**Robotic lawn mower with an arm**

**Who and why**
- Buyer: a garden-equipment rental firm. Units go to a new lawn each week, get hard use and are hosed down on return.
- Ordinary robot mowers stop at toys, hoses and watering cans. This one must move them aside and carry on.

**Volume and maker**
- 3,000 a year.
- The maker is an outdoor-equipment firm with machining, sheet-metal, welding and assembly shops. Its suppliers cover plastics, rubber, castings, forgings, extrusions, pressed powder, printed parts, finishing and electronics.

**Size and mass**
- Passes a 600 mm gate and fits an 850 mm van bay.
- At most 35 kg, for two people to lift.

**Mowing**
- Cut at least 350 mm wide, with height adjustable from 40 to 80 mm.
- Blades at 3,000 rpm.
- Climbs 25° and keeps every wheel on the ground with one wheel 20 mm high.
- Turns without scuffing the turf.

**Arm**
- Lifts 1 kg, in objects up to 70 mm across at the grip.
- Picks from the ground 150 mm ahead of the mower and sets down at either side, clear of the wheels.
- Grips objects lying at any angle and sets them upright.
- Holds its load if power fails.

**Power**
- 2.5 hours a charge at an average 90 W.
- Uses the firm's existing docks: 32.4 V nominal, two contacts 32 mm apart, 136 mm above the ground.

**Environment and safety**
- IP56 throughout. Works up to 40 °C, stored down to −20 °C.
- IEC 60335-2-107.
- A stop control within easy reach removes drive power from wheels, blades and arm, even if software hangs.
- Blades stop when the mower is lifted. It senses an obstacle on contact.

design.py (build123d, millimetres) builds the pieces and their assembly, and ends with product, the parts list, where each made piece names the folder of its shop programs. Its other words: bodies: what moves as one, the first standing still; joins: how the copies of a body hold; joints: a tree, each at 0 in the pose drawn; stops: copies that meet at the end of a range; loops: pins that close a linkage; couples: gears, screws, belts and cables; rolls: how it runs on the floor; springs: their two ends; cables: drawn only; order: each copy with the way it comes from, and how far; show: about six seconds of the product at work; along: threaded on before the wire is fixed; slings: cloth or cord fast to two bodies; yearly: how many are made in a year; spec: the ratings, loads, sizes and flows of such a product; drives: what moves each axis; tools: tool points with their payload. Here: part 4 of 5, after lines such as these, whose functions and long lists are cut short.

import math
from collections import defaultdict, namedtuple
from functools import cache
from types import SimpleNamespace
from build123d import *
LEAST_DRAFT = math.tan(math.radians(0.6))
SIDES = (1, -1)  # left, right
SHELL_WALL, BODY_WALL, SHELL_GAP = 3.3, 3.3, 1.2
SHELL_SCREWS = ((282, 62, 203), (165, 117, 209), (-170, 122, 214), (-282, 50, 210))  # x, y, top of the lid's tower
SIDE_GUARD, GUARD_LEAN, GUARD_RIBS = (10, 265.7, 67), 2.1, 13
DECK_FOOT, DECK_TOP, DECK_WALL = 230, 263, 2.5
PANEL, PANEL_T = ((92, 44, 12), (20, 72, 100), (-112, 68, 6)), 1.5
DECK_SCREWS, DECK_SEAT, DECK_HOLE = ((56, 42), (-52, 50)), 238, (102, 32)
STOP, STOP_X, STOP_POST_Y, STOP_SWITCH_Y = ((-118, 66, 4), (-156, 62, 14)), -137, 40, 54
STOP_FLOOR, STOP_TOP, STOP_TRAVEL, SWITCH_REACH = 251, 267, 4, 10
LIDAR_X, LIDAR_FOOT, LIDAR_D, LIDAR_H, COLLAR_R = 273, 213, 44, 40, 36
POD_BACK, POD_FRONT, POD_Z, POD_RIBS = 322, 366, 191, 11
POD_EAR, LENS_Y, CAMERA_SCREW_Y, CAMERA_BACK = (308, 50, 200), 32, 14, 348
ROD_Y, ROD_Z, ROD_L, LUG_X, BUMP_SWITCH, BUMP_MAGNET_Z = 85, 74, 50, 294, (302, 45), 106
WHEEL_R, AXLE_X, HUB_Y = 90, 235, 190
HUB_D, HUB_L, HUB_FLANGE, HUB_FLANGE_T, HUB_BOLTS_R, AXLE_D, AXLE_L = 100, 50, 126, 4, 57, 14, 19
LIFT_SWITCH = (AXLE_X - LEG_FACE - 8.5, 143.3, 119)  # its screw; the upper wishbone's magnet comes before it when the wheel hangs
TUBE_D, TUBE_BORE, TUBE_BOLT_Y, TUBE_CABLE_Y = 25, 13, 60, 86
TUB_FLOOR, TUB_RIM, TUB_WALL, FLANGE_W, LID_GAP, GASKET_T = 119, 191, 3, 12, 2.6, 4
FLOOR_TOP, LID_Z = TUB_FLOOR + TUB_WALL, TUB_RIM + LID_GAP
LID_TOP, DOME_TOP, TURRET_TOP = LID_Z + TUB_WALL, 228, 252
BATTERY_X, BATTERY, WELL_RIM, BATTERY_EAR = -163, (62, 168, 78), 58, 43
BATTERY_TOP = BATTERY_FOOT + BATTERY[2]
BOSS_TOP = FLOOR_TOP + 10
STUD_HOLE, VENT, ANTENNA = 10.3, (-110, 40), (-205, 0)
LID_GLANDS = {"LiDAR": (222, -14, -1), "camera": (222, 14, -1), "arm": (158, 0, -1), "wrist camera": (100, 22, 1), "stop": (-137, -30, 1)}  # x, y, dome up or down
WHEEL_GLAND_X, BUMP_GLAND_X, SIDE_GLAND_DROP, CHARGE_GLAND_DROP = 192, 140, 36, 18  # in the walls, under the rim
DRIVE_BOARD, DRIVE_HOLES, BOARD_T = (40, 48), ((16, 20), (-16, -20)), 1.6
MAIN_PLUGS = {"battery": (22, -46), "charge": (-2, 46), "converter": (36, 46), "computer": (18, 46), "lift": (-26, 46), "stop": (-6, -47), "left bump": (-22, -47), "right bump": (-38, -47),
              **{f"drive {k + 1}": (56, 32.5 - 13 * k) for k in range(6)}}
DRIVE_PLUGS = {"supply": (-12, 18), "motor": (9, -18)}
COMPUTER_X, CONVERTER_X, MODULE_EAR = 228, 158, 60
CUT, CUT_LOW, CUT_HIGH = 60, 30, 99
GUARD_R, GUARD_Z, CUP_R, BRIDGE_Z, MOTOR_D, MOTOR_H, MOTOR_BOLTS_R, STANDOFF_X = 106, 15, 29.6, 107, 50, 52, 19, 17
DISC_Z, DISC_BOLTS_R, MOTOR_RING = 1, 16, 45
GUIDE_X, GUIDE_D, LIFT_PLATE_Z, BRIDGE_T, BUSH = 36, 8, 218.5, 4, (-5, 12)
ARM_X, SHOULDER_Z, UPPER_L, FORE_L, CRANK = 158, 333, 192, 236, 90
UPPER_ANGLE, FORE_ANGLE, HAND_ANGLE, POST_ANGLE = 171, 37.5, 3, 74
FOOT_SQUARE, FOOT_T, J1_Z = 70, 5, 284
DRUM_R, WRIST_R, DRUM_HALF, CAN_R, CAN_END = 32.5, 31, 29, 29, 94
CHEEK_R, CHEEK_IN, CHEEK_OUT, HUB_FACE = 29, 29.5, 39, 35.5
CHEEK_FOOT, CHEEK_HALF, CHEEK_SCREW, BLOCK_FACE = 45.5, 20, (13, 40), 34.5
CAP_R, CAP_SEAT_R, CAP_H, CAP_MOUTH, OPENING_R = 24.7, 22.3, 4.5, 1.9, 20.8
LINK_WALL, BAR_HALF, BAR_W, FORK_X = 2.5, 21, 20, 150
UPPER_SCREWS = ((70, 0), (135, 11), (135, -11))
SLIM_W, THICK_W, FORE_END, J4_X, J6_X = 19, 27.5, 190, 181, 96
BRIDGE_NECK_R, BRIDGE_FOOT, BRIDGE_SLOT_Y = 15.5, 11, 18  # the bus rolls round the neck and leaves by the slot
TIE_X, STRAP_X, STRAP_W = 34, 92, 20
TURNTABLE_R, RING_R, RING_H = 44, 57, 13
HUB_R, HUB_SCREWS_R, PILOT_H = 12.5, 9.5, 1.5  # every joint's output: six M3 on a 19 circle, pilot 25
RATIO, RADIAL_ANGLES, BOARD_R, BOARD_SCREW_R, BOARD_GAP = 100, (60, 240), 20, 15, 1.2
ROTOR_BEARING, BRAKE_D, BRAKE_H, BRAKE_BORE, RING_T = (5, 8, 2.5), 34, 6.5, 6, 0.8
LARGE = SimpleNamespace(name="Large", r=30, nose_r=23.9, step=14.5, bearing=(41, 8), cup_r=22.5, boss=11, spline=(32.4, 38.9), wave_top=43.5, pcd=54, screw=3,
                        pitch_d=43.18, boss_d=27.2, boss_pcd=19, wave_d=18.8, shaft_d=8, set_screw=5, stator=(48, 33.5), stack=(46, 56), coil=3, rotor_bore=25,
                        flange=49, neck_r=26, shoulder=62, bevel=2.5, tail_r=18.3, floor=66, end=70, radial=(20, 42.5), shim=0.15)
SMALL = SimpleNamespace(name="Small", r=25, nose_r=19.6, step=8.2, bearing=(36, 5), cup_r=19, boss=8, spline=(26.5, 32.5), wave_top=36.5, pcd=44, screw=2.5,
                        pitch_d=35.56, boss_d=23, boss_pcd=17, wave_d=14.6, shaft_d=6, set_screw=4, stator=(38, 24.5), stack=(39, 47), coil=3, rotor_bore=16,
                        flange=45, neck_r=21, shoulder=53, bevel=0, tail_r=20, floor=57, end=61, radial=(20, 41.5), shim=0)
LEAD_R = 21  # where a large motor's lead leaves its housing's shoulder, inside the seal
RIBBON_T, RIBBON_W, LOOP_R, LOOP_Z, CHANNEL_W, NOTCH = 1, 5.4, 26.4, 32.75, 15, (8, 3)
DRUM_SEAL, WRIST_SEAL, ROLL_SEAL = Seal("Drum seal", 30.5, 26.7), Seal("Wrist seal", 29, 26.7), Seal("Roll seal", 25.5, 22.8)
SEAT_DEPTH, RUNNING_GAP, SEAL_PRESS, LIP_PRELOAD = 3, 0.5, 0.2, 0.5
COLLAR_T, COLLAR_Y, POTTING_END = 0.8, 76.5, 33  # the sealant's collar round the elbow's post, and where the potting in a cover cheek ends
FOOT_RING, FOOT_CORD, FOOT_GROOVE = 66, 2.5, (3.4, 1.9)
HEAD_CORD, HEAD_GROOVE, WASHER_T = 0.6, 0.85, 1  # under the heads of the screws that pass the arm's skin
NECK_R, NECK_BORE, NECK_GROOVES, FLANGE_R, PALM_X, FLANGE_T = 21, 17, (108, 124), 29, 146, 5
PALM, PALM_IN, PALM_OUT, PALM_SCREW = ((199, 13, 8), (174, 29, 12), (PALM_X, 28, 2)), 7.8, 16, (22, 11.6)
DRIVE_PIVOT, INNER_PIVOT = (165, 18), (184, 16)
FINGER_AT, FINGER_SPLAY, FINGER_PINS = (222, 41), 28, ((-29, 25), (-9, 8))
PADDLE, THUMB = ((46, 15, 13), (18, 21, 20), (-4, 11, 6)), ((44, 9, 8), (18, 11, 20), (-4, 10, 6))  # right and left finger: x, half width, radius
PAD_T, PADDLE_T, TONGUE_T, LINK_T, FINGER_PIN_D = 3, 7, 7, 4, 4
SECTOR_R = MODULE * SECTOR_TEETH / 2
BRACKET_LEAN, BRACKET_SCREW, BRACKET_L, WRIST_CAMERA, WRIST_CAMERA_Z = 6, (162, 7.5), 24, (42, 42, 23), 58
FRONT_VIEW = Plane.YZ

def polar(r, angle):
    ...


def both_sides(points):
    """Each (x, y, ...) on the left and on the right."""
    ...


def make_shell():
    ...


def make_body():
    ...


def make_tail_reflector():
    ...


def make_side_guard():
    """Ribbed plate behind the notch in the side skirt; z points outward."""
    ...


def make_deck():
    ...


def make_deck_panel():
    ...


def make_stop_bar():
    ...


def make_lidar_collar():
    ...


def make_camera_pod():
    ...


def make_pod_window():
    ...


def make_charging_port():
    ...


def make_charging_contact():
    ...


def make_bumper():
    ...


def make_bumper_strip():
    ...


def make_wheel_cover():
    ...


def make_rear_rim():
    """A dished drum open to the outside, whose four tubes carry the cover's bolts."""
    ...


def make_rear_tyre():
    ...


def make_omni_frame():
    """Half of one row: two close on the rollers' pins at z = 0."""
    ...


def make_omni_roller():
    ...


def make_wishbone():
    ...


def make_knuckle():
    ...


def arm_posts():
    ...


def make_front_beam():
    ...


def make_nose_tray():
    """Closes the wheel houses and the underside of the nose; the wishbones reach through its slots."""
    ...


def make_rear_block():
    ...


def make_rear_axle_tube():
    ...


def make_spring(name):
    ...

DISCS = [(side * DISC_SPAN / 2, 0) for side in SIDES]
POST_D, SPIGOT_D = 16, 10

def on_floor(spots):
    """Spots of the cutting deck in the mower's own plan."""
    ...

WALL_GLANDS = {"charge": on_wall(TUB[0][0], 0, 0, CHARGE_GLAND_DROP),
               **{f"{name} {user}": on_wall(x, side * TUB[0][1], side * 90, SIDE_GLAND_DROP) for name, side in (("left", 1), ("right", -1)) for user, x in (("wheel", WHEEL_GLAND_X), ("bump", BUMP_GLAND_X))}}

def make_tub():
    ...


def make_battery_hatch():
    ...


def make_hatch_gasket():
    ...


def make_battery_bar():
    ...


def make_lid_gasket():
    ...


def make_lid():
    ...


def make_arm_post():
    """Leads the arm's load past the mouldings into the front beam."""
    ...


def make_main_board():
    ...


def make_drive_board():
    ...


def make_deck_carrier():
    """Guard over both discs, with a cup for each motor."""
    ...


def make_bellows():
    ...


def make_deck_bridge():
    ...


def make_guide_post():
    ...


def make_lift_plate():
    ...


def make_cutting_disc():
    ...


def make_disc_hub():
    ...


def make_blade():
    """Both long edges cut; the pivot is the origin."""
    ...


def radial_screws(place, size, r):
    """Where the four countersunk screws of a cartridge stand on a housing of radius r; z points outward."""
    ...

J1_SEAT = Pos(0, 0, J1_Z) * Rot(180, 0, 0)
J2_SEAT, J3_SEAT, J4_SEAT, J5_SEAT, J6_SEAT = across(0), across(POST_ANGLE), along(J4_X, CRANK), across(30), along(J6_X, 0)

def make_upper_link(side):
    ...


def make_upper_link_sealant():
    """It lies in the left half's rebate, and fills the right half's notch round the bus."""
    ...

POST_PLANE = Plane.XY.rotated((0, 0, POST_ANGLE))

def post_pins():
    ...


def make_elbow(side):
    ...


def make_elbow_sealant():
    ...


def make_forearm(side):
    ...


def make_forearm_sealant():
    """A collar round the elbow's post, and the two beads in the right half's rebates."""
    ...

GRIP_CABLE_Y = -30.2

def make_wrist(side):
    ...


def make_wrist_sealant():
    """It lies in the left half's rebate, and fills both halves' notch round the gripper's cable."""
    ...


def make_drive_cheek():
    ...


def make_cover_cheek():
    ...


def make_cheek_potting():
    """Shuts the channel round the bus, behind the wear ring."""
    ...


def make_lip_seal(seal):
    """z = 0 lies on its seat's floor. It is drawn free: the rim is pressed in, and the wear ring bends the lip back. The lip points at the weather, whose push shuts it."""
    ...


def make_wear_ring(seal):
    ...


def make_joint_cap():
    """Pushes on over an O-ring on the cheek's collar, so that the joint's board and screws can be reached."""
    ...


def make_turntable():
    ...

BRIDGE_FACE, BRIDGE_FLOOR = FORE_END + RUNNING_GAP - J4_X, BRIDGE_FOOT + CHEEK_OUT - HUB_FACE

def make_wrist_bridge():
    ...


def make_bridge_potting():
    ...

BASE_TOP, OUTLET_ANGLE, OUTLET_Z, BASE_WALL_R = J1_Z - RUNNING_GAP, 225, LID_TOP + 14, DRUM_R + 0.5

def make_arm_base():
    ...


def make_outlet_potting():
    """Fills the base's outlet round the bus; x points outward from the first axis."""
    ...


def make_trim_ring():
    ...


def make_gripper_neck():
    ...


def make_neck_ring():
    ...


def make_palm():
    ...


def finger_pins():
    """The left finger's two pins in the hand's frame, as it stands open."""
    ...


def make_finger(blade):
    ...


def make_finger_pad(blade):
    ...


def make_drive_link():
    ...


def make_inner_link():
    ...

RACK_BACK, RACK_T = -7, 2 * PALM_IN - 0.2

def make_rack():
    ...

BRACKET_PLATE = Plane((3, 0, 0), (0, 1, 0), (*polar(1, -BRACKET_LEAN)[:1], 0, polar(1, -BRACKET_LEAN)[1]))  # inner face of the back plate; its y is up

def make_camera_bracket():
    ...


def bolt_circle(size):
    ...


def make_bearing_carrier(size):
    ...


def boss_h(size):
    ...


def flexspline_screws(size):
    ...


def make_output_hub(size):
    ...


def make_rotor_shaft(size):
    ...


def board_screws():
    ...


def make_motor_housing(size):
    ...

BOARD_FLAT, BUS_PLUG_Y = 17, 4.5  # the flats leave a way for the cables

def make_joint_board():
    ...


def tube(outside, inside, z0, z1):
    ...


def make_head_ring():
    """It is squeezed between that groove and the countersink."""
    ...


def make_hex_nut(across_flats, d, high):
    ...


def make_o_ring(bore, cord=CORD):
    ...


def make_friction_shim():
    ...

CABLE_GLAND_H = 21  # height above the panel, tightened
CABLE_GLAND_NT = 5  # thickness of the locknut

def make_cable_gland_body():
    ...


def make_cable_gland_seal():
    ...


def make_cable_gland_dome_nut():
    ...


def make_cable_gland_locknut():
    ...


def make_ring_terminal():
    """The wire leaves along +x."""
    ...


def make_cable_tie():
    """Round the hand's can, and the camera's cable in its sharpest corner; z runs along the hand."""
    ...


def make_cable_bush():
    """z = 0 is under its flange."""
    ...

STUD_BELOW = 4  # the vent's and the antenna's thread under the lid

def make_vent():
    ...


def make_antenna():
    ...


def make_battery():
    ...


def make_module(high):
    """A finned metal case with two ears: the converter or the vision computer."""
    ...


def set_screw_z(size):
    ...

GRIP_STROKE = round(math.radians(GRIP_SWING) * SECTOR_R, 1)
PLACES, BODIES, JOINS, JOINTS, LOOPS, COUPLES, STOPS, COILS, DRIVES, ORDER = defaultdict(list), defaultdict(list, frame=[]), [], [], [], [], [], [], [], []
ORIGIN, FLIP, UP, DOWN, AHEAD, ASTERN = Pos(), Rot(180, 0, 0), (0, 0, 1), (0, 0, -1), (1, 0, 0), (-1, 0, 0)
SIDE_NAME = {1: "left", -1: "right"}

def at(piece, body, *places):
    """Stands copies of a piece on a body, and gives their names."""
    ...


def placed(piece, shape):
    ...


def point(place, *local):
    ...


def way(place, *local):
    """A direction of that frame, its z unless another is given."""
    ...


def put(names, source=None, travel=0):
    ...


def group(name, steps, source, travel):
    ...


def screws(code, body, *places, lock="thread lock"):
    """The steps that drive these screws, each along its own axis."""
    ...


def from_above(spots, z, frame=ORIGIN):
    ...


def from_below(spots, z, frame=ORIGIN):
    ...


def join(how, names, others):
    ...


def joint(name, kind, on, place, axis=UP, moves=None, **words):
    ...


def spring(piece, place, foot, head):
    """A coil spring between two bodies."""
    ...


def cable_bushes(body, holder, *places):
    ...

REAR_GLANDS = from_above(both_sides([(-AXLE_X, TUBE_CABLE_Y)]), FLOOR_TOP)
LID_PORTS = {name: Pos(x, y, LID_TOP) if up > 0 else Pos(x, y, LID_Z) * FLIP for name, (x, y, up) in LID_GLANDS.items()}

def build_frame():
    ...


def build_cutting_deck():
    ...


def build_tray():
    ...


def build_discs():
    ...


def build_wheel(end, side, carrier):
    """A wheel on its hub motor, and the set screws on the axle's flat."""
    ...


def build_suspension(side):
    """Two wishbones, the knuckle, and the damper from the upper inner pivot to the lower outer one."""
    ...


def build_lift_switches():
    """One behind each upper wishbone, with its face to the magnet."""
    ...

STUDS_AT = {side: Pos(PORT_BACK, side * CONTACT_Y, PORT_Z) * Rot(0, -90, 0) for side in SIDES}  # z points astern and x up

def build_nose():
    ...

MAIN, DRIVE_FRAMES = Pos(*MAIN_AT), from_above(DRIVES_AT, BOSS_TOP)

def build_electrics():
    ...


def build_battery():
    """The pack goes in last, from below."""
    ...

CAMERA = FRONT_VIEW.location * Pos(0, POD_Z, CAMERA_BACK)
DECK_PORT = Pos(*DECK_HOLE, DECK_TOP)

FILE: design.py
def build_covers():
    body, shell, deck = (at(piece, "frame", ORIGIN) for piece in ("Body", "Shell", "Deck"))
    guards = [at("Side guard", "frame", Pos(SIDE_GUARD[0], side * SIDE_GUARD[1], SIDE_GUARD[2]) * Rot(side * (GUARD_LEAN - 90), 0, 0)) for side in SIDES]
    reflector, pod, window, collar = (at(piece, "frame", ORIGIN) for piece in ("Tail reflector", "Camera pod", "Pod window", "LiDAR collar"))
    lidar, panel = at("LiDAR", "frame", Pos(LIDAR_X, 0, LIDAR_FOOT)), at("Deck panel", "frame", Pos(0, 0, DECK_TOP - PANEL_T))
    ring, bar = at("Trim ring", "frame", Pos(ARM_X, 0, DECK_TOP)), at("Stop bar", "stop bar", ORIGIN)
    posts, under = both_sides([(STOP_X, STOP_POST_Y)]), STOP_FLOOR - DECK_WALL
    magnets = at("Switch magnet", "stop bar", *from_above(both_sides([(STOP_X, STOP_SWITCH_Y)]), STOP_FLOOR + STOP_TRAVEL + 0.5))
    switches = [place * Rot(0, 0, 180) for place in from_above(both_sides([(STOP_X + SWITCH_REACH, STOP_SWITCH_Y)]), under)]
    coils = [name for place in from_above(posts, STOP_FLOOR) for name in spring("Stop spring", place, "frame", "stop bar")]
    washers = at("Stop washer", "stop bar", *from_below(posts, under))
    for names, other in ((guards[0] + guards[1] + reflector, body), (window, pod), (collar, shell), (ring, deck), (magnets, bar)):
        join("glue", names, other)
    join("glue", panel, deck)  # on peel tape, since it hides the deck's screws
    joint("stop bar", "slide", "frame", Pos(STOP_X, 0, STOP_TOP), range=[-STOP_TRAVEL, 0])
    STOPS.extend([{"joint": "stop bar", "at": -STOP_TRAVEL, "between": bar + deck}, {"joint": "stop bar", "at": 0, "between": washers[:1] + deck}])
    pod_steps = [put(pod), put(at("Front camera", "frame", CAMERA), ASTERN, 60), *screws("TAPPING 2.9x9.5", "frame", *from_below([(side * CAMERA_SCREW_Y, 0) for side in SIDES], 0, CAMERA)), put(window, AHEAD, 10)]
    shell_steps = [put(shell), put(lidar, UP, 40), *screws("ISO7380 M3x8", "frame", *from_below(both_sides([(LIDAR_X, 15)]), LIDAR_FOOT - SHELL_WALL), lock="nylon patch"), put(collar, UP, 45),
                   *group("pod", pod_steps, DOWN, 60), *screws("TAPPING 2.9x9.5", "frame", *from_below(both_sides([POD_EAR]), POD_EAR[2] - 3.13))]
    deck_steps = [put(deck), put(coils, UP, 20), *group("stop bar", [put(bar), put(magnets, DOWN, 12)], UP, 25), put(washers, DOWN, 10), *screws("TAPPING 2.9x9.5", "stop bar", *from_below(posts, under - 0.8)),
                  put(at("Magnet switch", "frame", *switches), DOWN, 20), *screws("TAPPING 2.9x9.5", "frame", *(place * Pos(0, 0, -2) * FLIP for place in switches)), cable_bushes("frame", deck, DECK_PORT)]
    return [*group("body", [put(body), put(guards[0], (0, -1, 0), 20), put(guards[1], (0, 1, 0), 20), put(reflector, ASTERN, 40)], UP, 240), *group("shell", shell_steps, UP, 160),
            *screws("TAPPING 4.2x16", "frame", *(Pos(x, y, z - TUB_WALL) * FLIP for x, y, z in both_sides(SHELL_SCREWS))),
            *group("deck", deck_steps, UP, 70), *screws("TAPPING 3.5x9.5", "frame", *from_above(both_sides(DECK_SCREWS), DECK_SEAT + DECK_WALL)), put(panel + ring, UP, 30)]


def link_frame(origin, angle):
    """x along the link, z to the right."""
    run, rise = polar(1, angle)
    return Location(Plane(origin, (run, 0, rise), (0, -1, 0)))


BASE, TABLE = Pos(ARM_X, 0), Pos(ARM_X, 0, J1_Z)
SHOULDER, UPPER = (link_frame((ARM_X, 0, SHOULDER_Z), angle) for angle in (90, UPPER_ANGLE))
ELBOW = UPPER * Pos(UPPER_L, 0)
FORE = link_frame(ELBOW.position, FORE_ANGLE)
WRIST = FORE * Pos(FORE_L, CRANK)
WRIST_BRIDGE = FORE * Location(Plane((J4_X, CRANK, 0), (0, 1, 0), AHEAD))
HAND = link_frame(WRIST.position, HAND_ANGLE)
TOOL = HAND * Rot(-90, 0, 0)
NECK = TOOL * Rot(0, 90, 0)
RIGHT, LEFT = (0, -1, 0), (0, 1, 0)
CHEEK_FACE = FLIP * Pos(0, 0, HUB_FACE)
# name: size, parent, child, the body that holds the housing, the cartridge's seat, the output's face, axis, range
AXES = {"base": (LARGE, "frame", "turntable", "frame", BASE * J1_SEAT, TABLE, UP, (-150, 150)),
        "shoulder": (LARGE, "turntable", "upper arm", "upper arm", UPPER * J2_SEAT, SHOULDER * CHEEK_FACE, LEFT, (-9, 181)),
        "elbow": (LARGE, "upper arm", "forearm", "forearm", FORE * J3_SEAT, ELBOW * CHEEK_FACE, RIGHT, (-53, 117)),
        "forearm roll": (SMALL, "forearm", "wrist fork", "forearm", FORE * J4_SEAT, WRIST_BRIDGE, way(WRIST_BRIDGE), (-100, 100)),
        "wrist": (SMALL, "wrist fork", "hand", "hand", HAND * J5_SEAT, WRIST * CHEEK_FACE, RIGHT, (-65, 135)),
        "tool roll": (SMALL, "hand", "palm", "hand", HAND * J6_SEAT, NECK * Pos(0, 0, J6_X), way(NECK), (-120, 120))}
RATINGS = {"Large": {"rated": 21, "peak": 38, "speed": 120}, "Small": {"rated": 6, "peak": 18, "speed": 180}}


def cartridge(axis):
    """One joint's drive, built aside: the steps of its group."""
    size, parent, child, case, seat, face, direction, limits = AXES[axis]
    out, rotor, hub_seat = child if case == parent else parent, f"{axis} rotor", face * FLIP
    inward, outward = way(seat), way(seat, *DOWN)
    part = lambda piece, body, place: at(f"{size.name} {piece}", body, place)
    carrier, housing, stator, spline = (part(piece, case, seat) for piece in ("bearing carrier", "motor housing", "stator", "circular spline"))
    hub, flexspline = (part(piece, out, hub_seat) for piece in ("output hub", "flexspline"))
    shaft, magnets, wave = (part(piece, rotor, seat) for piece in ("rotor shaft", "rotor", "wave generator"))
    rings = part("crossed roller outer ring", case, seat * Pos(0, 0, PILOT_H)) + part("crossed roller inner ring", out, seat * Pos(0, 0, PILOT_H))
    front, rear = (at("Rotor bearing outer ring", body, seat * Pos(0, 0, z)) + at("Rotor bearing inner ring", rotor, seat * Pos(0, 0, z))
                   for body, z in ((out, size.boss + 3.5 - ROTOR_BEARING[2]), (case, size.floor)))
    brake = at("Brake", case, seat * Pos(0, 0, size.floor)) + at("Brake disc", rotor, seat * Pos(0, 0, size.floor))
    magnet, clip = at("Encoder magnet", rotor, seat * Pos(0, 0, size.end - 2)), part("retaining ring", case, seat * Pos(0, 0, PILOT_H + size.bearing[1]))
    for how, a, b in (("glue", rings[:1], carrier), ("press", rings[1:], hub), ("glue", rear[:1] + stator, housing), ("glue", [front[1], rear[1], *magnets, *magnet, brake[1]], shaft)):
        join(how, a, b)
    joint(axis, "hinge", parent, Pos(seat.position), direction, child, range=list(limits))
    joint(rotor, "hinge", case, Pos(seat.position), direction)
    COUPLES.append({"follows": rotor, "drive": axis, "ratio": -RATIO if case == parent else RATIO, "between": wave + flexspline, "unit": True})
    DRIVES.append({"joint": axis, "by": stator + magnets, **RATINGS[size.name], "brake": True})
    shim = lambda place, source: [put(at("Friction shim", out, hub_seat * place), source, 25)] if size.shim else []  # without them the large hubs would slip
    output = [put(carrier), put(rings, inward, 35), {"put": clip, "in_place": "wound"}, put(hub, inward, 35), *shim(ORIGIN, outward),
              *shim(Pos(0, 0, size.boss - size.shim) * Rot(0, 0, 30), inward), put(flexspline, inward, 25),
              *screws("ISO4762 M3x8", out, *from_above(flexspline_screws(size), size.boss + boss_h(size), hub_seat)), put(spline, inward, 10)]
    turning = [put(shaft), put(magnet, inward, 5), put(magnets, outward, 50), put(wave, outward, 35),
               *screws(f"ISO4026 M3x{size.set_screw}", rotor, seat * Pos(size.shaft_d / 2 + size.set_screw, 0, set_screw_z(size)) * Rot(0, 90, 0)), put(front, outward, 10)]
    top = size.end + BOARD_GAP
    return [put(housing), put(rear, outward, 35), put(brake, outward, 35), put(stator, outward, 25), *group(rotor, turning, outward, 40), *group(f"{axis} output", output, outward, 35),
            *screws(f"ISO4762 M{size.screw}x30", case, *from_below(bolt_circle(size), size.step, seat)), put(at("Board spacer", case, *from_above(board_screws(), size.end, seat)), inward, 5),
            put(at("Joint board", case, seat * Pos(0, 0, top)), inward, 5), *screws("ISO4762 M2x10", case, *from_above(board_screws(), top + BOARD_T, seat))]


def sealing_screws(length, body, *places):
    """Each comes with its O-ring."""
    return [put(at(f"Countersunk screw M3x{length}, thread lock", body, place) + at(f"Head O-ring M3x{length}", body, place), way(place), length + 6) for place in places]


def on_washers(code, body, *places):
    """Screws that pass the arm's skin, each on a sealing washer."""
    washers = at(f"Bonded seal {code.split()[1][:2]}", body, *places)
    return [put(washers, way(places[0]), 10), *screws(code, body, *(place * Pos(0, 0, WASHER_T) for place in places))]


def side_screws(axis, r, length=8):
    size, _, _, case, seat, *_ = AXES[axis]
    return sealing_screws(length, case, *radial_screws(seat, size, r))


def hub_screws(axis, capped=True):
    _, parent, child, case, _, face, *_ = AXES[axis]
    body, places = child if case == parent else parent, from_above([polar(HUB_SCREWS_R, 60 * k) for k in range(6)], CHEEK_OUT - HUB_FACE, face)
    return screws("ISO7380 M3x8", body, *places) if capped else on_washers("ISO7380 M3x10", body, *places)


def lip_seal(seal, body, end, seats):
    """Pressed into the end of a bore, or clamped between a link's halves; z points out of that end. Its lip gets silicone grease."""
    names = at(seal.name, body, end * Pos(0, 0, -SEAT_DEPTH))
    join("clamp" if len(seats) > 1 else "press", names * len(seats), seats)
    return put(names, way(end), 15)


def drum_seals(seal, body, frame, halves):
    return [lip_seal(seal, body, place * Pos(0, 0, DRUM_HALF), half) for place, half in zip((frame, frame * FLIP), halves)]


def wear_ring(piece, body, face, holder):
    """Bedded in the sealant, which also keeps it off the aluminium; z points into its holder."""
    names = at(piece, body, face)
    join("glue", names, holder)
    return put(names, way(face, *DOWN), 5)


def poured(piece, body, place, *holders):
    """Neutral-cure sealant, laid wet: it cures once the pieces are shut."""
    names = at(piece, body, place)
    join("glue", names * len(holders), sum(holders, []))
    return {"put": names, "in_place": "poured"}


def cheek_seals(body, frame, holder, potted):
    return [wear_ring("Wear ring", body, frame * Pos(0, 0, CHEEK_IN), holder), *([poured("Cheek potting", body, frame, holder)] if potted else [])]


def cheek(piece, body, frame):
    """Its name, and the steps of a cheek with its wear ring and the two screws at its foot."""
    names = at(piece, body, frame)
    return names, [*group(names[0], [put(names), *cheek_seals(body, frame, names, piece == "Cover cheek")], way(frame), 20),
                   *screws("ISO10642 M4x16", body, *from_above(both_sides([(-CHEEK_SCREW[1], CHEEK_SCREW[0])]), CHEEK_OUT, frame))]


def caps(body, frame, seats):
    steps = []
    for place, seat in zip((frame, frame * FLIP), seats):
        ring, cap = at("Cap O-ring", body, place * Pos(0, 0, CHEEK_OUT + CAP_MOUTH / 2)), at("Joint cap", body, place * Pos(0, 0, CHEEK_OUT))
        join("press", ring * 2, [seat, *cap])
        steps += [put(ring, way(place), 10), put(cap, way(place), 10)]
    return steps


def fork(axis, body, frame, steps):
    """Two cheeks that close on the link which these steps build."""
    (drive, drive_steps), (cover, cover_steps) = cheek("Drive cheek", body, frame * FLIP), cheek("Cover cheek", body, frame)
    return [*drive_steps, *group(f"{axis} link", steps, RIGHT, 90), *hub_screws(axis), *cover_steps, *caps(body, frame, cover + drive)]


def build_arm_base():
    base, ring = at("Arm base", "frame", BASE), at("Foot O-ring", "frame", BASE * Pos(0, 0, LID_TOP + FOOT_GROOVE[1] / 2))
    join("press", ring, base)
    steps = [put(base), put(ring, DOWN, 5), *group("base drive", cartridge("base"), UP, 80), *side_screws("base", BASE_WALL_R), lip_seal(DRUM_SEAL, "frame", BASE * Pos(0, 0, BASE_TOP), base),
             poured("Outlet potting", "frame", BASE * Rot(0, 0, OUTLET_ANGLE) * Pos(0, 0, OUTLET_Z), base)]
    return [*group("arm base", steps, UP, 20), *screws("ISO4762 M5x14", "frame", *from_above(arm_posts(), LID_TOP + FOOT_T))]


def build_arm():
    halves = lambda piece, body, frame: (at(f"{piece} right half", body, frame), at(f"{piece} left half", body, frame))
    upper, elbow, forearm, wrist = halves("Upper link", "upper arm", UPPER), halves("Elbow", "forearm", FORE), halves("Forearm", "forearm", FORE), halves("Wrist", "hand", HAND)
    turntable, bridge = at("Turntable", "turntable", TABLE), at("Wrist bridge", "wrist fork", WRIST_BRIDGE)
    table = [*group("turntable", [put(turntable), wear_ring("Wear ring", "turntable", TABLE, turntable)], UP, 20), *hub_screws("base", False)]
    bridge_steps = [put(bridge), wear_ring("Roll wear ring", "wrist fork", WRIST_BRIDGE * Pos(0, 0, BRIDGE_FACE), bridge), poured("Bridge potting", "wrist fork", WRIST_BRIDGE, bridge)]
    drives = {axis: cartridge(axis) for axis in list(AXES)[1:]}
    hand = [put(wrist[1]), *group("wrist drive", drives["wrist"], RIGHT, 80), *group("tool drive", drives["tool roll"], RIGHT, 40),
            lip_seal(ROLL_SEAL, "hand", NECK * Pos(0, 0, CAN_END), sum(wrist, [])), poured("Wrist sealant", "hand", HAND, *wrist), put(wrist[0], RIGHT, 50),
            *side_screws("wrist", WRIST_R, 10), *side_screws("tool roll", CAN_R), *drum_seals(WRIST_SEAL, "hand", HAND, wrist)]
    fore = [put(elbow[1]), *group("elbow drive", drives["elbow"], RIGHT, 80), poured("Elbow sealant", "forearm", FORE, *elbow), put(elbow[0], RIGHT, 50), *side_screws("elbow", DRUM_R),
            *drum_seals(DRUM_SEAL, "forearm", FORE, elbow), put(forearm[0], RIGHT, 40), *group("roll drive", drives["forearm roll"], LEFT, 40),
            lip_seal(ROLL_SEAL, "forearm", WRIST_BRIDGE * Pos(0, 0, FORE_END - J4_X), sum(forearm, [])), poured("Forearm sealant", "forearm", FORE, *forearm), put(forearm[1], LEFT, 40),
            *side_screws("forearm roll", THICK_W), *sealing_screws(10, "forearm", *from_below(post_pins(), -SLIM_W, FORE)),
            *group("bridge", bridge_steps, way(WRIST_BRIDGE), 15), *hub_screws("forearm roll", False), *fork("wrist", "wrist fork", WRIST, hand)]
    arm = [put(upper[1]), *cheek_seals("upper arm", ELBOW * FLIP, upper[1], False), *group("shoulder drive", drives["shoulder"], RIGHT, 80), *group("forearm", fore, RIGHT, 90), *hub_screws("elbow"),
           poured("Upper link sealant", "upper arm", UPPER, *upper), *group("upper lid", [put(upper[0]), *cheek_seals("upper arm", ELBOW, upper[0], True)], RIGHT, 50), *side_screws("shoulder", DRUM_R),
           *on_washers("ISO4762 M4x12", "upper arm", *from_below(UPPER_SCREWS, -3, UPPER)), *drum_seals(DRUM_SEAL, "upper arm", UPPER, upper), *caps("upper arm", ELBOW, upper[0] + upper[1])]
    return table + fork("shoulder", "turntable", SHOULDER, arm)


BRACKET = TOOL * Pos(PALM_X + BRACKET_L, 0, PALM_OUT) * Rot(0, -math.degrees(LEAST_DRAFT), 0) * Pos(-BRACKET_L, 0)
WRIST_EYE = BRACKET * BRACKET_PLATE.location * Pos(0, WRIST_CAMERA_Z)


def build_finger(side, rack):
    """A finger on its four links, as a group."""
    frame, name = TOOL if side > 0 else TOOL * FLIP, SIDE_NAME[side]
    drive, inner, finger, high = f"{name} drive link", f"{name} inner link", f"{name} finger", TONGUE_T / 2 + 0.2
    links = [at(piece, body, *from_above([pivot], -high - LINK_T, frame), *from_above([pivot], high, frame)) for piece, body, pivot in (("Drive link", drive, DRIVE_PIVOT), ("Inner link", inner, INNER_PIVOT))]
    pins = [at("Palm pin", body, frame * Pos(*pivot, -15)) + at("Finger pin", body, frame * Pos(*spot, -7.5)) for body, pivot, spot in zip((drive, inner), (DRIVE_PIVOT, INNER_PIVOT), finger_pins())]
    place = frame * Pos(*FINGER_AT) * Rot(0, 0, FINGER_SPLAY) * Rot(-90, 0, 0)
    piece = "Thumb" if side > 0 else "Finger"
    paddle, pad = at(piece, finger, place), at(f"{piece} pad", finger, place)
    join("glue", pad, paddle)
    for pair, pin_pair in zip(links, pins):
        for link in pair:
            join("press", pin_pair, [link])
    joint(drive, "hinge", "palm", frame * Pos(*DRIVE_PIVOT))
    joint(inner, "hinge", "palm", frame * Pos(*INNER_PIVOT))
    joint(finger, "hinge", drive, frame * Pos(*finger_pins()[0]))
    LOOPS.append({"between": [finger, inner], "at": point(frame, *finger_pins()[1], 0), "axis": way(frame)})
    COUPLES.append({"follows": drive, "drive": "grip", "ratio": round(math.degrees(1 / SECTOR_R), 4), "between": [links[0][1], *rack]})
    top, bottom = way(frame), way(frame, *DOWN)
    steps = [put(paddle), put(pad, way(place, *DOWN), 10), put([pins[0][1], pins[1][1]], top, 20), put([pair[0] for pair in links], bottom, 10), put([pins[0][0], pins[1][0]], top, 35), put([pair[1] for pair in links], top, 15)]
    return group(finger, steps, way(TOOL), 40)


def palm(frame, source):
    """One half of the palm. Its screws are laid in behind the neck's flange."""
    steps = screws("ISO4762 M3x10", "palm", *(frame * Pos(PALM_X - FLANGE_T, side * PALM_SCREW[0], PALM_SCREW[1]) * Rot(0, -90, 0) for side in SIDES))
    return [put(at("Palm", "palm", frame), source, 60), {"put": steps[0]["put"], "path": [way(frame, -12, 0, 0), way(frame, 0, 0, 40)]}]


def build_gripper():
    forward, top = way(NECK), way(TOOL)
    actuator, rack = at("Grip actuator", "palm", NECK) + at("Grip actuator rod", "rack", NECK), at("Rack", "rack", TOOL * Pos(DRIVE_PIVOT[0], 0, -RACK_T / 2))
    joint("grip", "slide", "palm", NECK * Pos(0, 0, PALM_X), moves="rack", range=[-GRIP_STROKE, 0])
    DRIVES.append({"joint": "grip", "by": actuator, "rated": 400, "peak": 500, "speed": 5})
    neck, ring = at("Gripper neck", "palm", NECK), at("Neck ring", "palm", NECK)
    join("glue", ring, neck)
    return [*group("neck", [put(neck), put(ring, way(NECK, *DOWN), 10)], forward, 10), *hub_screws("tool roll", False), put(actuator, forward, 50), put(rack, forward, 10), *palm(TOOL * FLIP, forward),
            *build_finger(1, rack), *build_finger(-1, rack), *palm(TOOL, top), put(at("Camera bracket", "palm", BRACKET), top, 10),
            *screws("ISO7380 M3x8", "palm", *from_above(both_sides([BRACKET_SCREW]), PALM_OUT + 2.8, TOOL)), put(at("Wrist camera", "palm", WRIST_EYE), way(WRIST_EYE), 30),
            *screws("ISO7380 M3x6", "palm", *from_below([(10, 0), (-10, 0)], -3, WRIST_EYE))]


TIE, STRAP = TOOL * Pos(TIE_X, 0) * FRONT_VIEW.location, UPPER * Pos(STRAP_X, 0) * FRONT_VIEW.location


def build_ties():
    tie, strap = at("Cable tie", "hand", TIE), at("Cable strap", "upper arm", STRAP)
    join("tie", tie + strap, ["Wrist left half-1", "Upper link left half-1"])
    return [{"put": names, "in_place": "tied"} for names in (tie, strap)]


ORDER += [*build_frame(), *build_cutting_deck(), *build_nose(), *build_lift_switches(), *build_suspension(1), *build_suspension(-1), *build_wheel(-1, 1, "frame"), *build_wheel(-1, -1, "frame"),
          *build_electrics(), *build_arm_base(), *build_covers(), *build_arm(), *build_gripper(), *build_ties(), *build_tray(), *build_discs(), *build_battery()]


# ---------------------------------------------------------------- cables

def run(body, frame, *points):
    return [[body, point(frame, *spot)] for spot in points]


def cable(d, *runs):
    return {"d": d, "finish": "black rubber", "through": sum(runs, [])}


def fixed(*points):
    return run("frame", ORIGIN, *points)


def plug(frame, spot):
    """Up out of a plug that stands on a board."""
    return run("frame", frame, (*spot, BOARD_T + 8), (*spot, BOARD_T + 20))


def from_main(name):
    return plug(MAIN, MAIN_PLUGS[name])


def to_drive(k, name):
    return plug(DRIVE_FRAMES[k], DRIVE_PLUGS[name])[::-1]


def lane(y):
    """Forward along the tub's floor, under the deck's bridge."""
    return fixed((-72, y, 170), (-55, y, 158), (-45, y, 138), (-28, y, 130), (40, y, 130), (54, y, 138), (60, y, 158), (76, y, 170))


def through(gland, behind=5, beyond=3):
    """Through a gland, from its nut to its dome."""
    return run("frame", gland, (0, 0, -TUB_WALL - CABLE_GLAND_NT - behind), (0, 0, 0), (0, 0, CABLE_GLAND_H + beyond))


def bus_plug(axis, side):
    """From one half of a joint board's plug round its edge to the housing's tail."""
    size, _, _, case, seat, *_ = AXES[axis]
    top, y = size.end + BOARD_GAP + BOARD_T + 1.3, side * BUS_PLUG_Y
    return run(case, seat, (1.4 - BOARD_FLAT, y, top), (-BOARD_FLAT - 0.7, y, top - 0.9), (-BOARD_FLAT - 1.6, y, top - 3), (-size.tail_r - 0.9, y, size.end - 3.3))


def from_behind(axis):
    """Onto the plug of a joint that lies along its link."""
    size, _, _, case, seat, *_ = AXES[axis]
    top = size.end + BOARD_GAP + BOARD_T + 1.3
    return run(case, seat, (-BOARD_FLAT - 1.6, -BUS_PLUG_Y, top + 3), (-BOARD_FLAT - 0.7, -BUS_PLUG_Y, top + 0.9)) + bus_plug(axis, -1)[:1]


def motor_lead(axis):
    size, _, _, case, seat, *_ = AXES[axis]
    top, hole = size.end + BOARD_GAP + BOARD_T + 1.2, size.stack[1] + 1.8
    into_shoulder = (BOARD_FLAT + 2.7, 0, size.end - 1), (LEAD_R, 0, size.shoulder + 2), (LEAD_R, 0, size.stack[1] + size.coil)
    into_neck = (size.tail_r + 1, 0, size.end - 2), (size.neck_r + 1.6, 0, size.shoulder + 1), (size.neck_r + 1.8, 0, hole + 1), (size.neck_r - 0.5, 0, hole), (size.stator[0] / 2 - 1.5, 0, hole)
    return cable(2, run(case, seat, (BOARD_FLAT - 2, 0, top), (BOARD_FLAT + 1.8, 0, top - 1), *(into_shoulder if size is LARGE else into_neck)))


SPARE_WRAP, HUG = 20, RIBBON_T / 2 + 0.05  # the ribbon's cores are parted where it turns on edge; the adhesive pads that hold each loop's ends are left out


def rolling_loop(axis, frame, z, still, moving):
    """A U of the ribbon that rolls between two round walls, long enough for the joint's range. Each wall is a radius and the angle at which the cable is fast to it."""
    _, parent, child, _, _, _, direction, limits = AXES[axis]
    back, on = sorted(limit * Vector(direction).dot(Vector(way(frame))) for limit in limits)
    (r1, a1), (r2, a2) = still, moving
    bend = min(a1 - on * r2 / (r1 + r2), a2 + back * r1 / (r1 + r2)) - SPARE_WRAP
    legs = [[(*polar(r, start + (bend - start) * k / count), z) for k in range(count + 1)] for r, start in (still, moving) for count in [math.ceil((start - bend) / 10)]]
    turn = [(*polar((r1 + r2 + (r1 - r2) * out) / 2, bend - math.degrees(abs(r1 - r2) / (r1 + r2) * far)), z) for out, far in (polar(1, angle) for angle in (45, 90, 135))]
    return run(parent, frame, *legs[0]) + run(child, frame, *turn, *legs[1][::-1])


def into_drum(axis, frame):
    """Through a cover cheek's potting and round its room to the joint's board."""
    size, parent, _, case, seat, *_ = AXES[axis]
    plug_end, lag = bus_plug(axis, 1), 14 if size is LARGE else 28
    x, y, _ = (frame.inverse() * Pos(*plug_end[2][1])).position
    entry = run(parent, frame, *((u, v, LOOP_Z) for u, v in ((-POTTING_END - 1, 0), (-LOOP_R, 0), (2.1 - LOOP_R, 0.9), (3.1 - LOOP_R, 3.2), polar(LOOP_R - 1.6, 160))))
    loop = rolling_loop(axis, frame, LOOP_Z, (LOOP_R - HUG, 150), (LARGE.tail_r + HUG, math.degrees(math.atan2(y, x)) - lag))
    rise = run(case, seat, (-18.2, 5.6, 69)) + plug_end[2::-1] if size is LARGE else run(case, seat, (-17.4, 11, 67.9), (-19.4, 8, 66.7), (-18.4, 5.2, 65.5)) + plug_end[:1]
    return entry + loop + rise


def down_neck(axis):
    """From the tail along the housing's neck, inside the seal, into the link."""
    size, _, _, case, seat, *_ = AXES[axis]
    r, low = size.neck_r + 0.8, size.flange + 2
    past_seal = [(-21.2, -3, size.shoulder + 3.15), (-23.8, -1.6, size.shoulder + 0.7), (-25.9, -0.6, size.shoulder - 1.35), (-r, 0, size.shoulder - 3.7)] if size is LARGE else [(0.2 - r, -3, size.shoulder + 0.5)]
    return run(case, seat, *past_seal, (-r, 0, low + 3), (-r - 0.9, 0, low + 0.9), (-r - 3, 0, low))


def camera_cable():
    """Outside the arm: tied at the hand, it slides through the upper link's strap, and has a loop on the deck."""
    (x, y), tied, under_strap, lying = DECK_HOLE, polar(CAN_R + 2.05, 45), -BAR_W - 2.05, DECK_TOP + 2.3
    return cable(4, run("palm", WRIST_EYE, (WRIST_CAMERA[0] / 2 + 14, 0, 10), (WRIST_CAMERA[0] / 2 + 30, -4, 4)), run("palm", TOOL, (132, 50, 50)),
                 run("hand", TOOL, (95, 30, 32), (60, 23, 23), (TIE_X + 6, *tied), (TIE_X - 1, *tied), (26, 28, 25), (23, 40, 24), (21, 49, 12), (16, 51, -6)), run("forearm", ORIGIN, (72, 54, 540), (55, 54, 478)),
                 run("upper arm", UPPER, (122, -60, -50), (124, -14, -31), (STRAP_X + STRAP_W + 2, 0, under_strap - 0.4), (STRAP_X + 10, 0, under_strap), (STRAP_X - 2, 0, under_strap), (76, 5, -33)),
                 run("turntable", ORIGIN, (84, 66, 305)), fixed((50, 80, lying + 6), (5, 76, lying), (-18, 54, lying), (5, y + 2, lying), (60, y, lying + 2), (x - 18, y, lying + 17), (x - 3, y, lying + 15), (x, y, lying), (x, y, DECK_TOP - 12)),
                 through(LID_PORTS["wrist camera"])[::-1], fixed((112, 20, 176), (195, 19, 176), (COMPUTER_X - 20, 26, BOSS_TOP + 28)))


SUPPLY_LOOP = ((0, 0, 197.5), (-1.5, -2, 203.5), (-5.3, -7.4, 206.5), (-10.5, -12.8, 206.5), (-17, -14.8, 206.5), (-23.6, -12, 207), (-26.4, -5.2, 208), (-23.2, 1.8, 209.2))  # round the base's inside to the first plug

def arm_cables():
    outlet = lambda r, z, turn=0: (*polar(r, OUTLET_ANGLE - turn), z)
    wall, loop_z, notch_z, bridge_z = BASE_WALL_R + 0.5, J1_Z - 3, NOTCH[1] / 2, BRIDGE_FLOOR + 3
    return [
        cable(3, fixed((CONVERTER_X, 0, BOSS_TOP + 34)), through(LID_PORTS["arm"], 0)[::-1][:2], run("frame", BASE, *SUPPLY_LOOP), bus_plug("base", -1)[:1]),  # the ribbon's six cores in a round sheath
        cable(RIBBON_T, bus_plug("base", 1)[:1],
              run("frame", BASE, outlet(19.7, OUTLET_Z - 0.6, 29.5), outlet(22.3, OUTLET_Z - 0.4, 22), outlet(23.8, OUTLET_Z, 8), outlet(25.5, OUTLET_Z, 1.5), outlet(28.5, OUTLET_Z), outlet(wall, OUTLET_Z),
                  outlet(wall + 2.1, OUTLET_Z + 0.9), outlet(wall + 3, OUTLET_Z + 3), outlet(wall + 2.4, OUTLET_Z + 8), outlet(wall + 0.3, OUTLET_Z + 22), outlet(wall - 0.2, loop_z - 12),
                  outlet(DRUM_R + 0.7, loop_z - 3), outlet(DRUM_R + 0.6, loop_z - 0.9, 1.5), outlet(DRUM_R + 0.6, loop_z, 5.2)),
              rolling_loop("base", TABLE, loop_z - J1_Z, (DRUM_R + 0.6, OUTLET_ANGLE - 12), (TURNTABLE_R - 3.2, 240)),
              run("turntable", TABLE, (*polar(38.5, 253), -3), (-3, -35.3, -3), (-0.9, -34.9, -2.1), (0, -34.8, 0), (0, -34.6, 4), (0, -33, 11)), into_drum("shoulder", SHOULDER)),
        cable(RIBBON_T, bus_plug("shoulder", -1), down_neck("shoulder"),
              run("upper arm", UPPER, (35, 0, 15.2), (55, -6, 11), (70, -9, 9), (100, -3, 7), (125, 0, 3), (FORK_X - 8, 0, notch_z), (FORK_X - 3, 0, notch_z), (FORK_X, 0, notch_z), (FORK_X + 2.1, 0, notch_z + 0.9), (FORK_X + 3, 0, notch_z + 3),
                  (FORK_X + 2.4, 0, notch_z + 7), (FORK_X + 1.2, 0, 16), (FORK_X + 1.2, 0, LOOP_Z - 8), (FORK_X + 1.3, 0, LOOP_Z - 3), (FORK_X + 2.2, 0, LOOP_Z - 0.9), (FORK_X + 4.3, 0, LOOP_Z)), into_drum("elbow", ELBOW)),
        cable(RIBBON_T, bus_plug("elbow", -1), down_neck("elbow"), run("forearm", FORE * POST_PLANE.location, (33, 0, 14.8), (38, 0, 12), (55, -4, 8), (78, -8, 5), (89, 0, 3), (97, 3, 2), (105, -1, 2)),
              run("forearm", FORE, (40, CRANK + 15, 2), (62, CRANK + 8, 2), (J4_X - 86, CRANK + 9, -7), (J4_X - 75, CRANK + 13, -12)), from_behind("forearm roll")),
        cable(RIBBON_T, bus_plug("forearm roll", 1), run("forearm", FORE, (J4_X - 55, CRANK + 21.8, -3.5), (J4_X - 53.5, CRANK + 22.4, 2), (J4_X - 52, CRANK + 21.5, 10), (J4_X - 50, CRANK + 19.8, 16), *((x, CRANK + 18.7, 18.7) for x in (J4_X - 45.5, J4_X - 34, J4_X - 15, J4_X - 8))),
              run("forearm", WRIST_BRIDGE, (*polar(24.8, 44), -1), (*polar(24.3, 41), 1.8), (*polar(24.2, 35), 3)),
              rolling_loop("forearm roll", WRIST_BRIDGE, 3, (SMALL.r - 0.2 - HUG, 25), (BRIDGE_NECK_R + 0.6, 65)),
              run("wrist fork", WRIST_BRIDGE, (*polar(16.8, 79), 3), (*polar(17.6, 87), 3.9), (0, BRIDGE_SLOT_Y, 6), (0, BRIDGE_SLOT_Y, BRIDGE_FACE), (0, BRIDGE_SLOT_Y, BRIDGE_FLOOR), (0, BRIDGE_SLOT_Y + 0.9, bridge_z - 0.9),
                  (0, BRIDGE_SLOT_Y + 3, bridge_z), (0, 25.4, bridge_z), (0, LOOP_Z - 3, bridge_z), (0, LOOP_Z - 0.9, bridge_z + 0.9)), into_drum("wrist", WRIST)),
        cable(RIBBON_T, bus_plug("wrist", -1), down_neck("wrist"), run("hand", HAND, (24, 14, 10.4), (25.2, 15, 7), (25, 15.4, 0), (24.6, 15, -8), (25.4, 14.2, -12)), from_behind("tool roll")),
        cable(3, bus_plug("tool roll", 1)[:1], run("hand", HAND, (31.5, 18.4, -5.2), (34.5, 20.2, -6), (38.5, 21.2, -7.8), *((41 + k, *polar(SMALL.neck_r + 2, -30 * k)) for k in range(1, 6)), (49, -24.5, -5), (58, -29, 0), *((x, GRIP_CABLE_Y, 0) for x in (80, CAN_END - 5, CAN_END - 1)), (CAN_END + 2, -30.4, -0.3), (CAN_END + 10, -36, -10)),
              run("palm", TOOL, (113, 28, -40), (120, 14, -46), (118, 2, -36), (117, 0, -NECK_R - 2), (117, 0, 2 - NECK_BORE))),
        camera_cable(),
        *(motor_lead(axis) for axis in AXES)]


BLADE_LOOPS = {1: ((93, -17, 172), (80, -2, 185), (76, 40, 187), (72, 78, 185)), -1: ((-69, -20, 174), (-65, -40, 187), (-61, -78, 185))}  # slack for the deck's whole lift


def side_cables(side):
    """Hub motors, blade motor, bumper switch and lift switch of one side."""
    name, (x, y) = SIDE_NAME[side], on_floor(DISCS)[side < 0]
    back, ahead = (0, 3) if side > 0 else (2, 5)
    along_side = lambda *points: fixed(*((u, side * v, z) for u, v, z in points))
    branch, (switch_x, switch_y, switch_z) = (158, 112, 103), Vector(LIFT_SWITCH) + (3.5, -5, -SWITCH_REACH)
    return [
        cable(4, plug(DRIVE_FRAMES[back], DRIVE_PLUGS["motor"]), along_side((-84, 66, 166), (-115, 78, 160), (-205, 83, 160), (10 - AXLE_X, 85, 160)), through(REAR_GLANDS[side < 0])[::-1],
              along_side((-AXLE_X, TUBE_CABLE_Y, WHEEL_R + 5), (-AXLE_X, TUBE_CABLE_Y + 14, WHEEL_R), (-AXLE_X, HUB_Y - AXLE_L, WHEEL_R))),
        cable(4, plug(DRIVE_FRAMES[ahead], DRIVE_PLUGS["motor"]), along_side((120, 54, 166), (170, 55, 162), (WHEEL_GLAND_X - 4, 65, 157)), through(WALL_GLANDS[f"{name} wheel"]),
              along_side((WHEEL_GLAND_X + 2, 125, 145), (WHEEL_GLAND_X + 3, 125, 112), (AXLE_X - 28, 127, WHEEL_R + 2)),
              run(f"{name} knuckle", ORIGIN, (AXLE_X - 18, side * 158, WHEEL_R), (AXLE_X - 4, side * 165, WHEEL_R), (AXLE_X, side * (HUB_Y - AXLE_L), WHEEL_R))),
        cable(4, plug(DRIVE_FRAMES[4 if side > 0 else 1], DRIVE_PLUGS["motor"]), fixed(*BLADE_LOOPS[side]),
              run("deck", ORIGIN, (x + side * 30, y - side * 6, 183.5), (x + side * 12, y, 183.5), (x + side * 3.5, y, 180), (x, y, CUT + BRIDGE_Z + BRIDGE_T + 1), (x, y, CUT + BRIDGE_Z), (x, y, CUT + GUARD_Z + MOTOR_H))),
        cable(3, from_main(f"{name} bump"), lane(side * 44), along_side((112, 60, 172), (BUMP_GLAND_X - 4, 67, 160)), through(WALL_GLANDS[f"{name} bump"]),
              along_side((BUMP_GLAND_X + 2, 124, 146), (148, 123, 122), branch)),
        cable(3, along_side(branch, (180, 74, 96), (212, 38, 92), (260, 35, 92), (294, 29, 104), (BUMP_SWITCH[0] + SWITCH_REACH, 40, 111))),
        cable(2, along_side(branch, (185, 113, 107), (202, 117, switch_z), (switch_x, 127, switch_z), (switch_x, switch_y, switch_z)))]


def chassis_cables():
    computer, high, fork_at = BOSS_TOP + 28, fixed((-104, 30, 178)), (305, 0, 169)
    stop_switch = lambda side: fixed((STOP_X - 12, side * (STOP_SWITCH_Y - 9), STOP_FLOOR - 9), (STOP_X - 5, side * STOP_SWITCH_Y, STOP_FLOOR - 6))
    return [
        # The battery's lead has slack to lower the pack out of its well.
        cable(6, fixed((BATTERY_X + 12, -72, BATTERY_TOP + 5), (-182, -71, BATTERY_TOP + 7), (-206, -68, 152), (-210, -68, 172), (-186, -66, 183), (-154, -55, 182)), from_main("battery")[::-1]),
        *(cable(4, from_main(f"drive {k + 1}"), lane((26, 21, -26)[k - 3]) if k > 2 else [], to_drive(k, "supply")) for k in range(6)),
        cable(4, from_main("converter"), high, lane(31), fixed((CONVERTER_X - 32, 22, 176), (CONVERTER_X - 18, 22, BOSS_TOP + 34))),
        cable(4, from_main("computer"), fixed((-104, 38, 178)), lane(36), fixed((112, 46, 180), (200, 46, 176), (COMPUTER_X - 18, 40, computer))),
        cable(4, from_main("charge"), fixed((-104, 44, 182)), lane(40), fixed((112, 52, 183), (205, 52, 183), (234, 34, 178), (240, 10, 174)), through(WALL_GLANDS["charge"], 3), fixed(fork_at)),
        *(cable(2, fixed(fork_at), run("frame", stud, (28, -side * 4, 15), (20, 0, 7.1), (12, 0, 7.1))) for side, stud in STUDS_AT.items()),
        cable(3, from_main("lift"), fixed((-150, 36, 184), (-80, 22, 186), (-62, 16, 210), (-50, 14, 221), (-34, 11, 222.8), (-22, 8, 223.4), (-17, 6, 228), (-15, 4, 232))),
        cable(3, from_main("stop"), fixed((-162, -41, 176), (-143, -32, 177)), through(LID_PORTS["stop"]), fixed((STOP_X - 6, -35, 232)), stop_switch(-1)),
        cable(3, stop_switch(-1)[::-1], stop_switch(1)),
        cable(3, fixed((*LID_GLANDS["LiDAR"][:2], computer)), through(LID_PORTS["LiDAR"], 0)[::-1], fixed((227, -13, 207), (240, -9, 206), (LIDAR_X - 16, -4, 204), (LIDAR_X - 3, 0, 205), (LIDAR_X, 0, LIDAR_FOOT))),
        cable(3, fixed((*LID_GLANDS["camera"][:2], computer)), through(LID_PORTS["camera"], 0)[::-1], fixed((227, 14, 207), (245, 13, 204), (290, 10, 200), (POD_BACK, 5, POD_Z), (CAMERA_BACK - 6, 0, POD_Z))),
        cable(2.5, fixed((*ANTENNA, LID_Z - STUD_BELOW), (ANTENNA[0] + 10, -5, 182), (-104, -20, 182)), lane(-34), fixed((112, -46, 180), (200, -46, 176), (COMPUTER_X - 18, -40, computer))),
        *side_cables(1), *side_cables(-1)]

if __name__ == "__main__":
    assembly = Compound(children=[
        PLACES["Shell"][0] * make_shell(),  # Shell-1
        PLACES["Body"][0] * make_body(),  # Body-1
        *placed("Side guard", make_side_guard()),  # Side guard
        PLACES["Tail reflector"][0] * make_tail_reflector(),  # Tail reflector-1
        PLACES["Deck"][0] * make_deck(),  # Deck-1
        PLACES["Deck panel"][0] * make_deck_panel(),  # Deck panel-1
        PLACES["Stop bar"][0] * make_stop_bar(),  # Stop bar-1
        PLACES["LiDAR collar"][0] * make_lidar_collar(),  # LiDAR collar-1
        PLACES["Camera pod"][0] * make_camera_pod(),  # Camera pod-1
        PLACES["Pod window"][0] * make_pod_window(),  # Pod window-1
        PLACES["Charging port"][0] * make_charging_port(),  # Charging port-1
        *placed("Charging contact", make_charging_contact()),  # Charging contact
        PLACES["Bumper"][0] * make_bumper(),  # Bumper-1
        PLACES["Bumper strip"][0] * make_bumper_strip(),  # Bumper strip-1
        PLACES["Nose tray"][0] * make_nose_tray(),  # Nose tray-1
        PLACES["Tub"][0] * make_tub(),  # Tub-1
        PLACES["Lid"][0] * make_lid(),  # Lid-1
        PLACES["Lid gasket"][0] * make_lid_gasket(),  # Lid gasket-1
        PLACES["Hatch gasket"][0] * make_hatch_gasket(),  # Hatch gasket-1
        PLACES["Battery hatch"][0] * make_battery_hatch(),  # Battery hatch-1
        PLACES["Battery bar"][0] * make_battery_bar(),  # Battery bar-1
        *placed("Arm post", make_arm_post()),  # Arm post
        PLACES["Front beam"][0] * make_front_beam(),  # Front beam-1
        PLACES["Rear block"][0] * make_rear_block(),  # Rear block-1
        PLACES["Rear axle tube"][0] * make_rear_axle_tube(),  # Rear axle tube-1
        *placed("Wishbone", make_wishbone()),  # Wishbone
        *placed("Knuckle", make_knuckle()),  # Knuckle
        *placed("Wheel cover", make_wheel_cover()),  # Wheel cover
        *placed("Rear rim", make_rear_rim()),  # Rear rim
        *placed("Rear tyre", make_rear_tyre()),  # Rear tyre
        *placed("Omni frame", make_omni_frame()),  # Omni frame
        *placed("Omni roller", make_omni_roller()),  # Omni roller
        PLACES["Deck carrier"][0] * make_deck_carrier(),  # Deck carrier-1
        *placed("Bellows", make_bellows()),  # Bellows
        PLACES["Deck bridge"][0] * make_deck_bridge(),  # Deck bridge-1
        *placed("Guide post", make_guide_post()),  # Guide post
        PLACES["Lift plate"][0] * make_lift_plate(),  # Lift plate-1
        *placed("Cutting disc", make_cutting_disc()),  # Cutting disc
        *placed("Disc hub", make_disc_hub()),  # Disc hub
        *placed("Blade", make_blade()),  # Blade
        *placed("Suspension spring", make_spring("Suspension spring")),  # Suspension spring
        *placed("Bumper spring", make_spring("Bumper spring")),  # Bumper spring
        *placed("Stop spring", make_spring("Stop spring")),  # Stop spring
        PLACES["Main board"][0] * make_main_board(),  # Main board-1
        *placed("Drive board", make_drive_board()),  # Drive board
        *placed("Joint board", make_joint_board()),  # Joint board
        PLACES["Arm base"][0] * make_arm_base(),  # Arm base-1
        PLACES["Trim ring"][0] * make_trim_ring(),  # Trim ring-1
        PLACES["Turntable"][0] * make_turntable(),  # Turntable-1
        *placed("Drive cheek", make_drive_cheek()),  # Drive cheek
        *placed("Cover cheek", make_cover_cheek()),  # Cover cheek
        PLACES["Wrist bridge"][0] * make_wrist_bridge(),  # Wrist bridge-1
        *placed("Joint cap", make_joint_cap()),  # Joint cap
        *placed("Drum seal", make_lip_seal(DRUM_SEAL)),  # Drum seal
        *placed("Wrist seal", make_lip_seal(WRIST_SEAL)),  # Wrist seal
        *placed("Roll seal", make_lip_seal(ROLL_SEAL)),  # Roll seal
        *placed("Wear ring", make_wear_ring(DRUM_SEAL)),  # Wear ring
        PLACES["Roll wear ring"][0] * make_wear_ring(ROLL_SEAL),  # Roll wear ring-1
        PLACES["Neck ring"][0] * make_neck_ring(),  # Neck ring-1
        PLACES["Upper link right half"][0] * make_upper_link(1),  # Upper link right half-1
        PLACES["Upper link left half"][0] * make_upper_link(-1),  # Upper link left half-1
        PLACES["Elbow right half"][0] * make_elbow(1),  # Elbow right half-1
        PLACES["Elbow left half"][0] * make_elbow(-1),  # Elbow left half-1
        PLACES["Forearm right half"][0] * make_forearm(1),  # Forearm right half-1
        PLACES["Forearm left half"][0] * make_forearm(-1),  # Forearm left half-1
        PLACES["Wrist right half"][0] * make_wrist(1),  # Wrist right half-1
        PLACES["Wrist left half"][0] * make_wrist(-1),  # Wrist left half-1
        *placed("Large bearing carrier", make_bearing_carrier(LARGE)),  # Large bearing carrier
        *placed("Large motor housing", make_motor_housing(LARGE)),  # Large motor housing
        *placed("Large output hub", make_output_hub(LARGE)),  # Large output hub
        *placed("Large rotor shaft", make_rotor_shaft(LARGE)),  # Large rotor shaft
        *placed("Small bearing carrier", make_bearing_carrier(SMALL)),  # Small bearing carrier
        *placed("Small motor housing", make_motor_housing(SMALL)),  # Small motor housing
        *placed("Small output hub", make_output_hub(SMALL)),  # Small output hub
        *placed("Small rotor shaft", make_rotor_shaft(SMALL)),  # Small rotor shaft
        PLACES["Gripper neck"][0] * make_gripper_neck(),  # Gripper neck-1
        *placed("Palm", make_palm()),  # Palm
        PLACES["Finger"][0] * make_finger(PADDLE),  # Finger-1
        PLACES["Finger pad"][0] * make_finger_pad(PADDLE),  # Finger pad-1
        PLACES["Thumb"][0] * make_finger(THUMB),  # Thumb-1
        PLACES["Thumb pad"][0] * make_finger_pad(THUMB),  # Thumb pad-1
        *placed("Drive link", make_drive_link()),  # Drive link
        *placed("Inner link", make_inner_link()),  # Inner link
        PLACES["Rack"][0] * make_rack(),  # Rack-1
        PLACES["Camera bracket"][0] * make_camera_bracket(),  # Camera bracket-1
        PLACES["Battery"][0] * make_battery(),  # Battery-1
        PLACES["Arm converter"][0] * make_module(34),  # Arm converter-1
        PLACES["Vision computer"][0] * make_module(28),  # Vision computer-1
        PLACES["Antenna"][0] * make_antenna(),  # Antenna-1
        *placed("Panel nut", make_hex_nut(14, 10, 3)),  # Panel nut
        *placed("Cable bush", make_cable_bush()),  # Cable bush
        PLACES["Vent"][0] * make_vent(),  # Vent-1
        *placed("Gland body", make_cable_gland_body()),  # Gland body
        *placed("Gland seal", make_cable_gland_seal()),  # Gland seal
        *placed("Gland dome nut", make_cable_gland_dome_nut()),  # Gland dome nut
        *placed("Gland locknut", make_cable_gland_locknut()),  # Gland locknut
        *placed("Post O-ring", make_o_ring(SPIGOT_D)),  # Post O-ring
        *placed("Motor O-ring", make_o_ring(MOTOR_RING)),  # Motor O-ring
        *placed("Cap O-ring", make_o_ring(44)),  # Cap O-ring
        PLACES["Foot O-ring"][0] * make_o_ring(FOOT_RING, FOOT_CORD),  # Foot O-ring-1
        *placed("Head O-ring M3x8", make_head_ring()),  # Head O-ring M3x8
        *placed("Head O-ring M3x10", make_head_ring()),  # Head O-ring M3x10
        *placed("Sealing washer", tube(9, 4.2, 0, 1)),  # Sealing washer
        *placed("Bonded seal M3", tube(6.4, 3.1, 0, WASHER_T)),  # Bonded seal M3
        *placed("Bonded seal M4", tube(7.2, 4.1, 0, WASHER_T)),  # Bonded seal M4
        PLACES["Upper link sealant"][0] * make_upper_link_sealant(),  # Upper link sealant-1
        PLACES["Elbow sealant"][0] * make_elbow_sealant(),  # Elbow sealant-1
        PLACES["Forearm sealant"][0] * make_forearm_sealant(),  # Forearm sealant-1
        PLACES["Wrist sealant"][0] * make_wrist_sealant(),  # Wrist sealant-1
        *placed("Cheek potting", make_cheek_potting()),  # Cheek potting
        PLACES["Bridge potting"][0] * make_bridge_potting(),  # Bridge potting-1
        PLACES["Outlet potting"][0] * make_outlet_potting(),  # Outlet potting-1
        *placed("Friction shim", make_friction_shim()),  # Friction shim
        *placed("Insert M4", tube(5, 4, -5, 0)),  # Insert M4
        *placed("Lock nut M4", make_hex_nut(7, 4, 5)),  # Lock nut M4
        *placed("Thin nut M4", make_hex_nut(7, 4, 2)),  # Thin nut M4
        *placed("Ring terminal", make_ring_terminal()),  # Ring terminal
        PLACES["Cable tie"][0] * make_cable_tie(),  # Cable tie-1
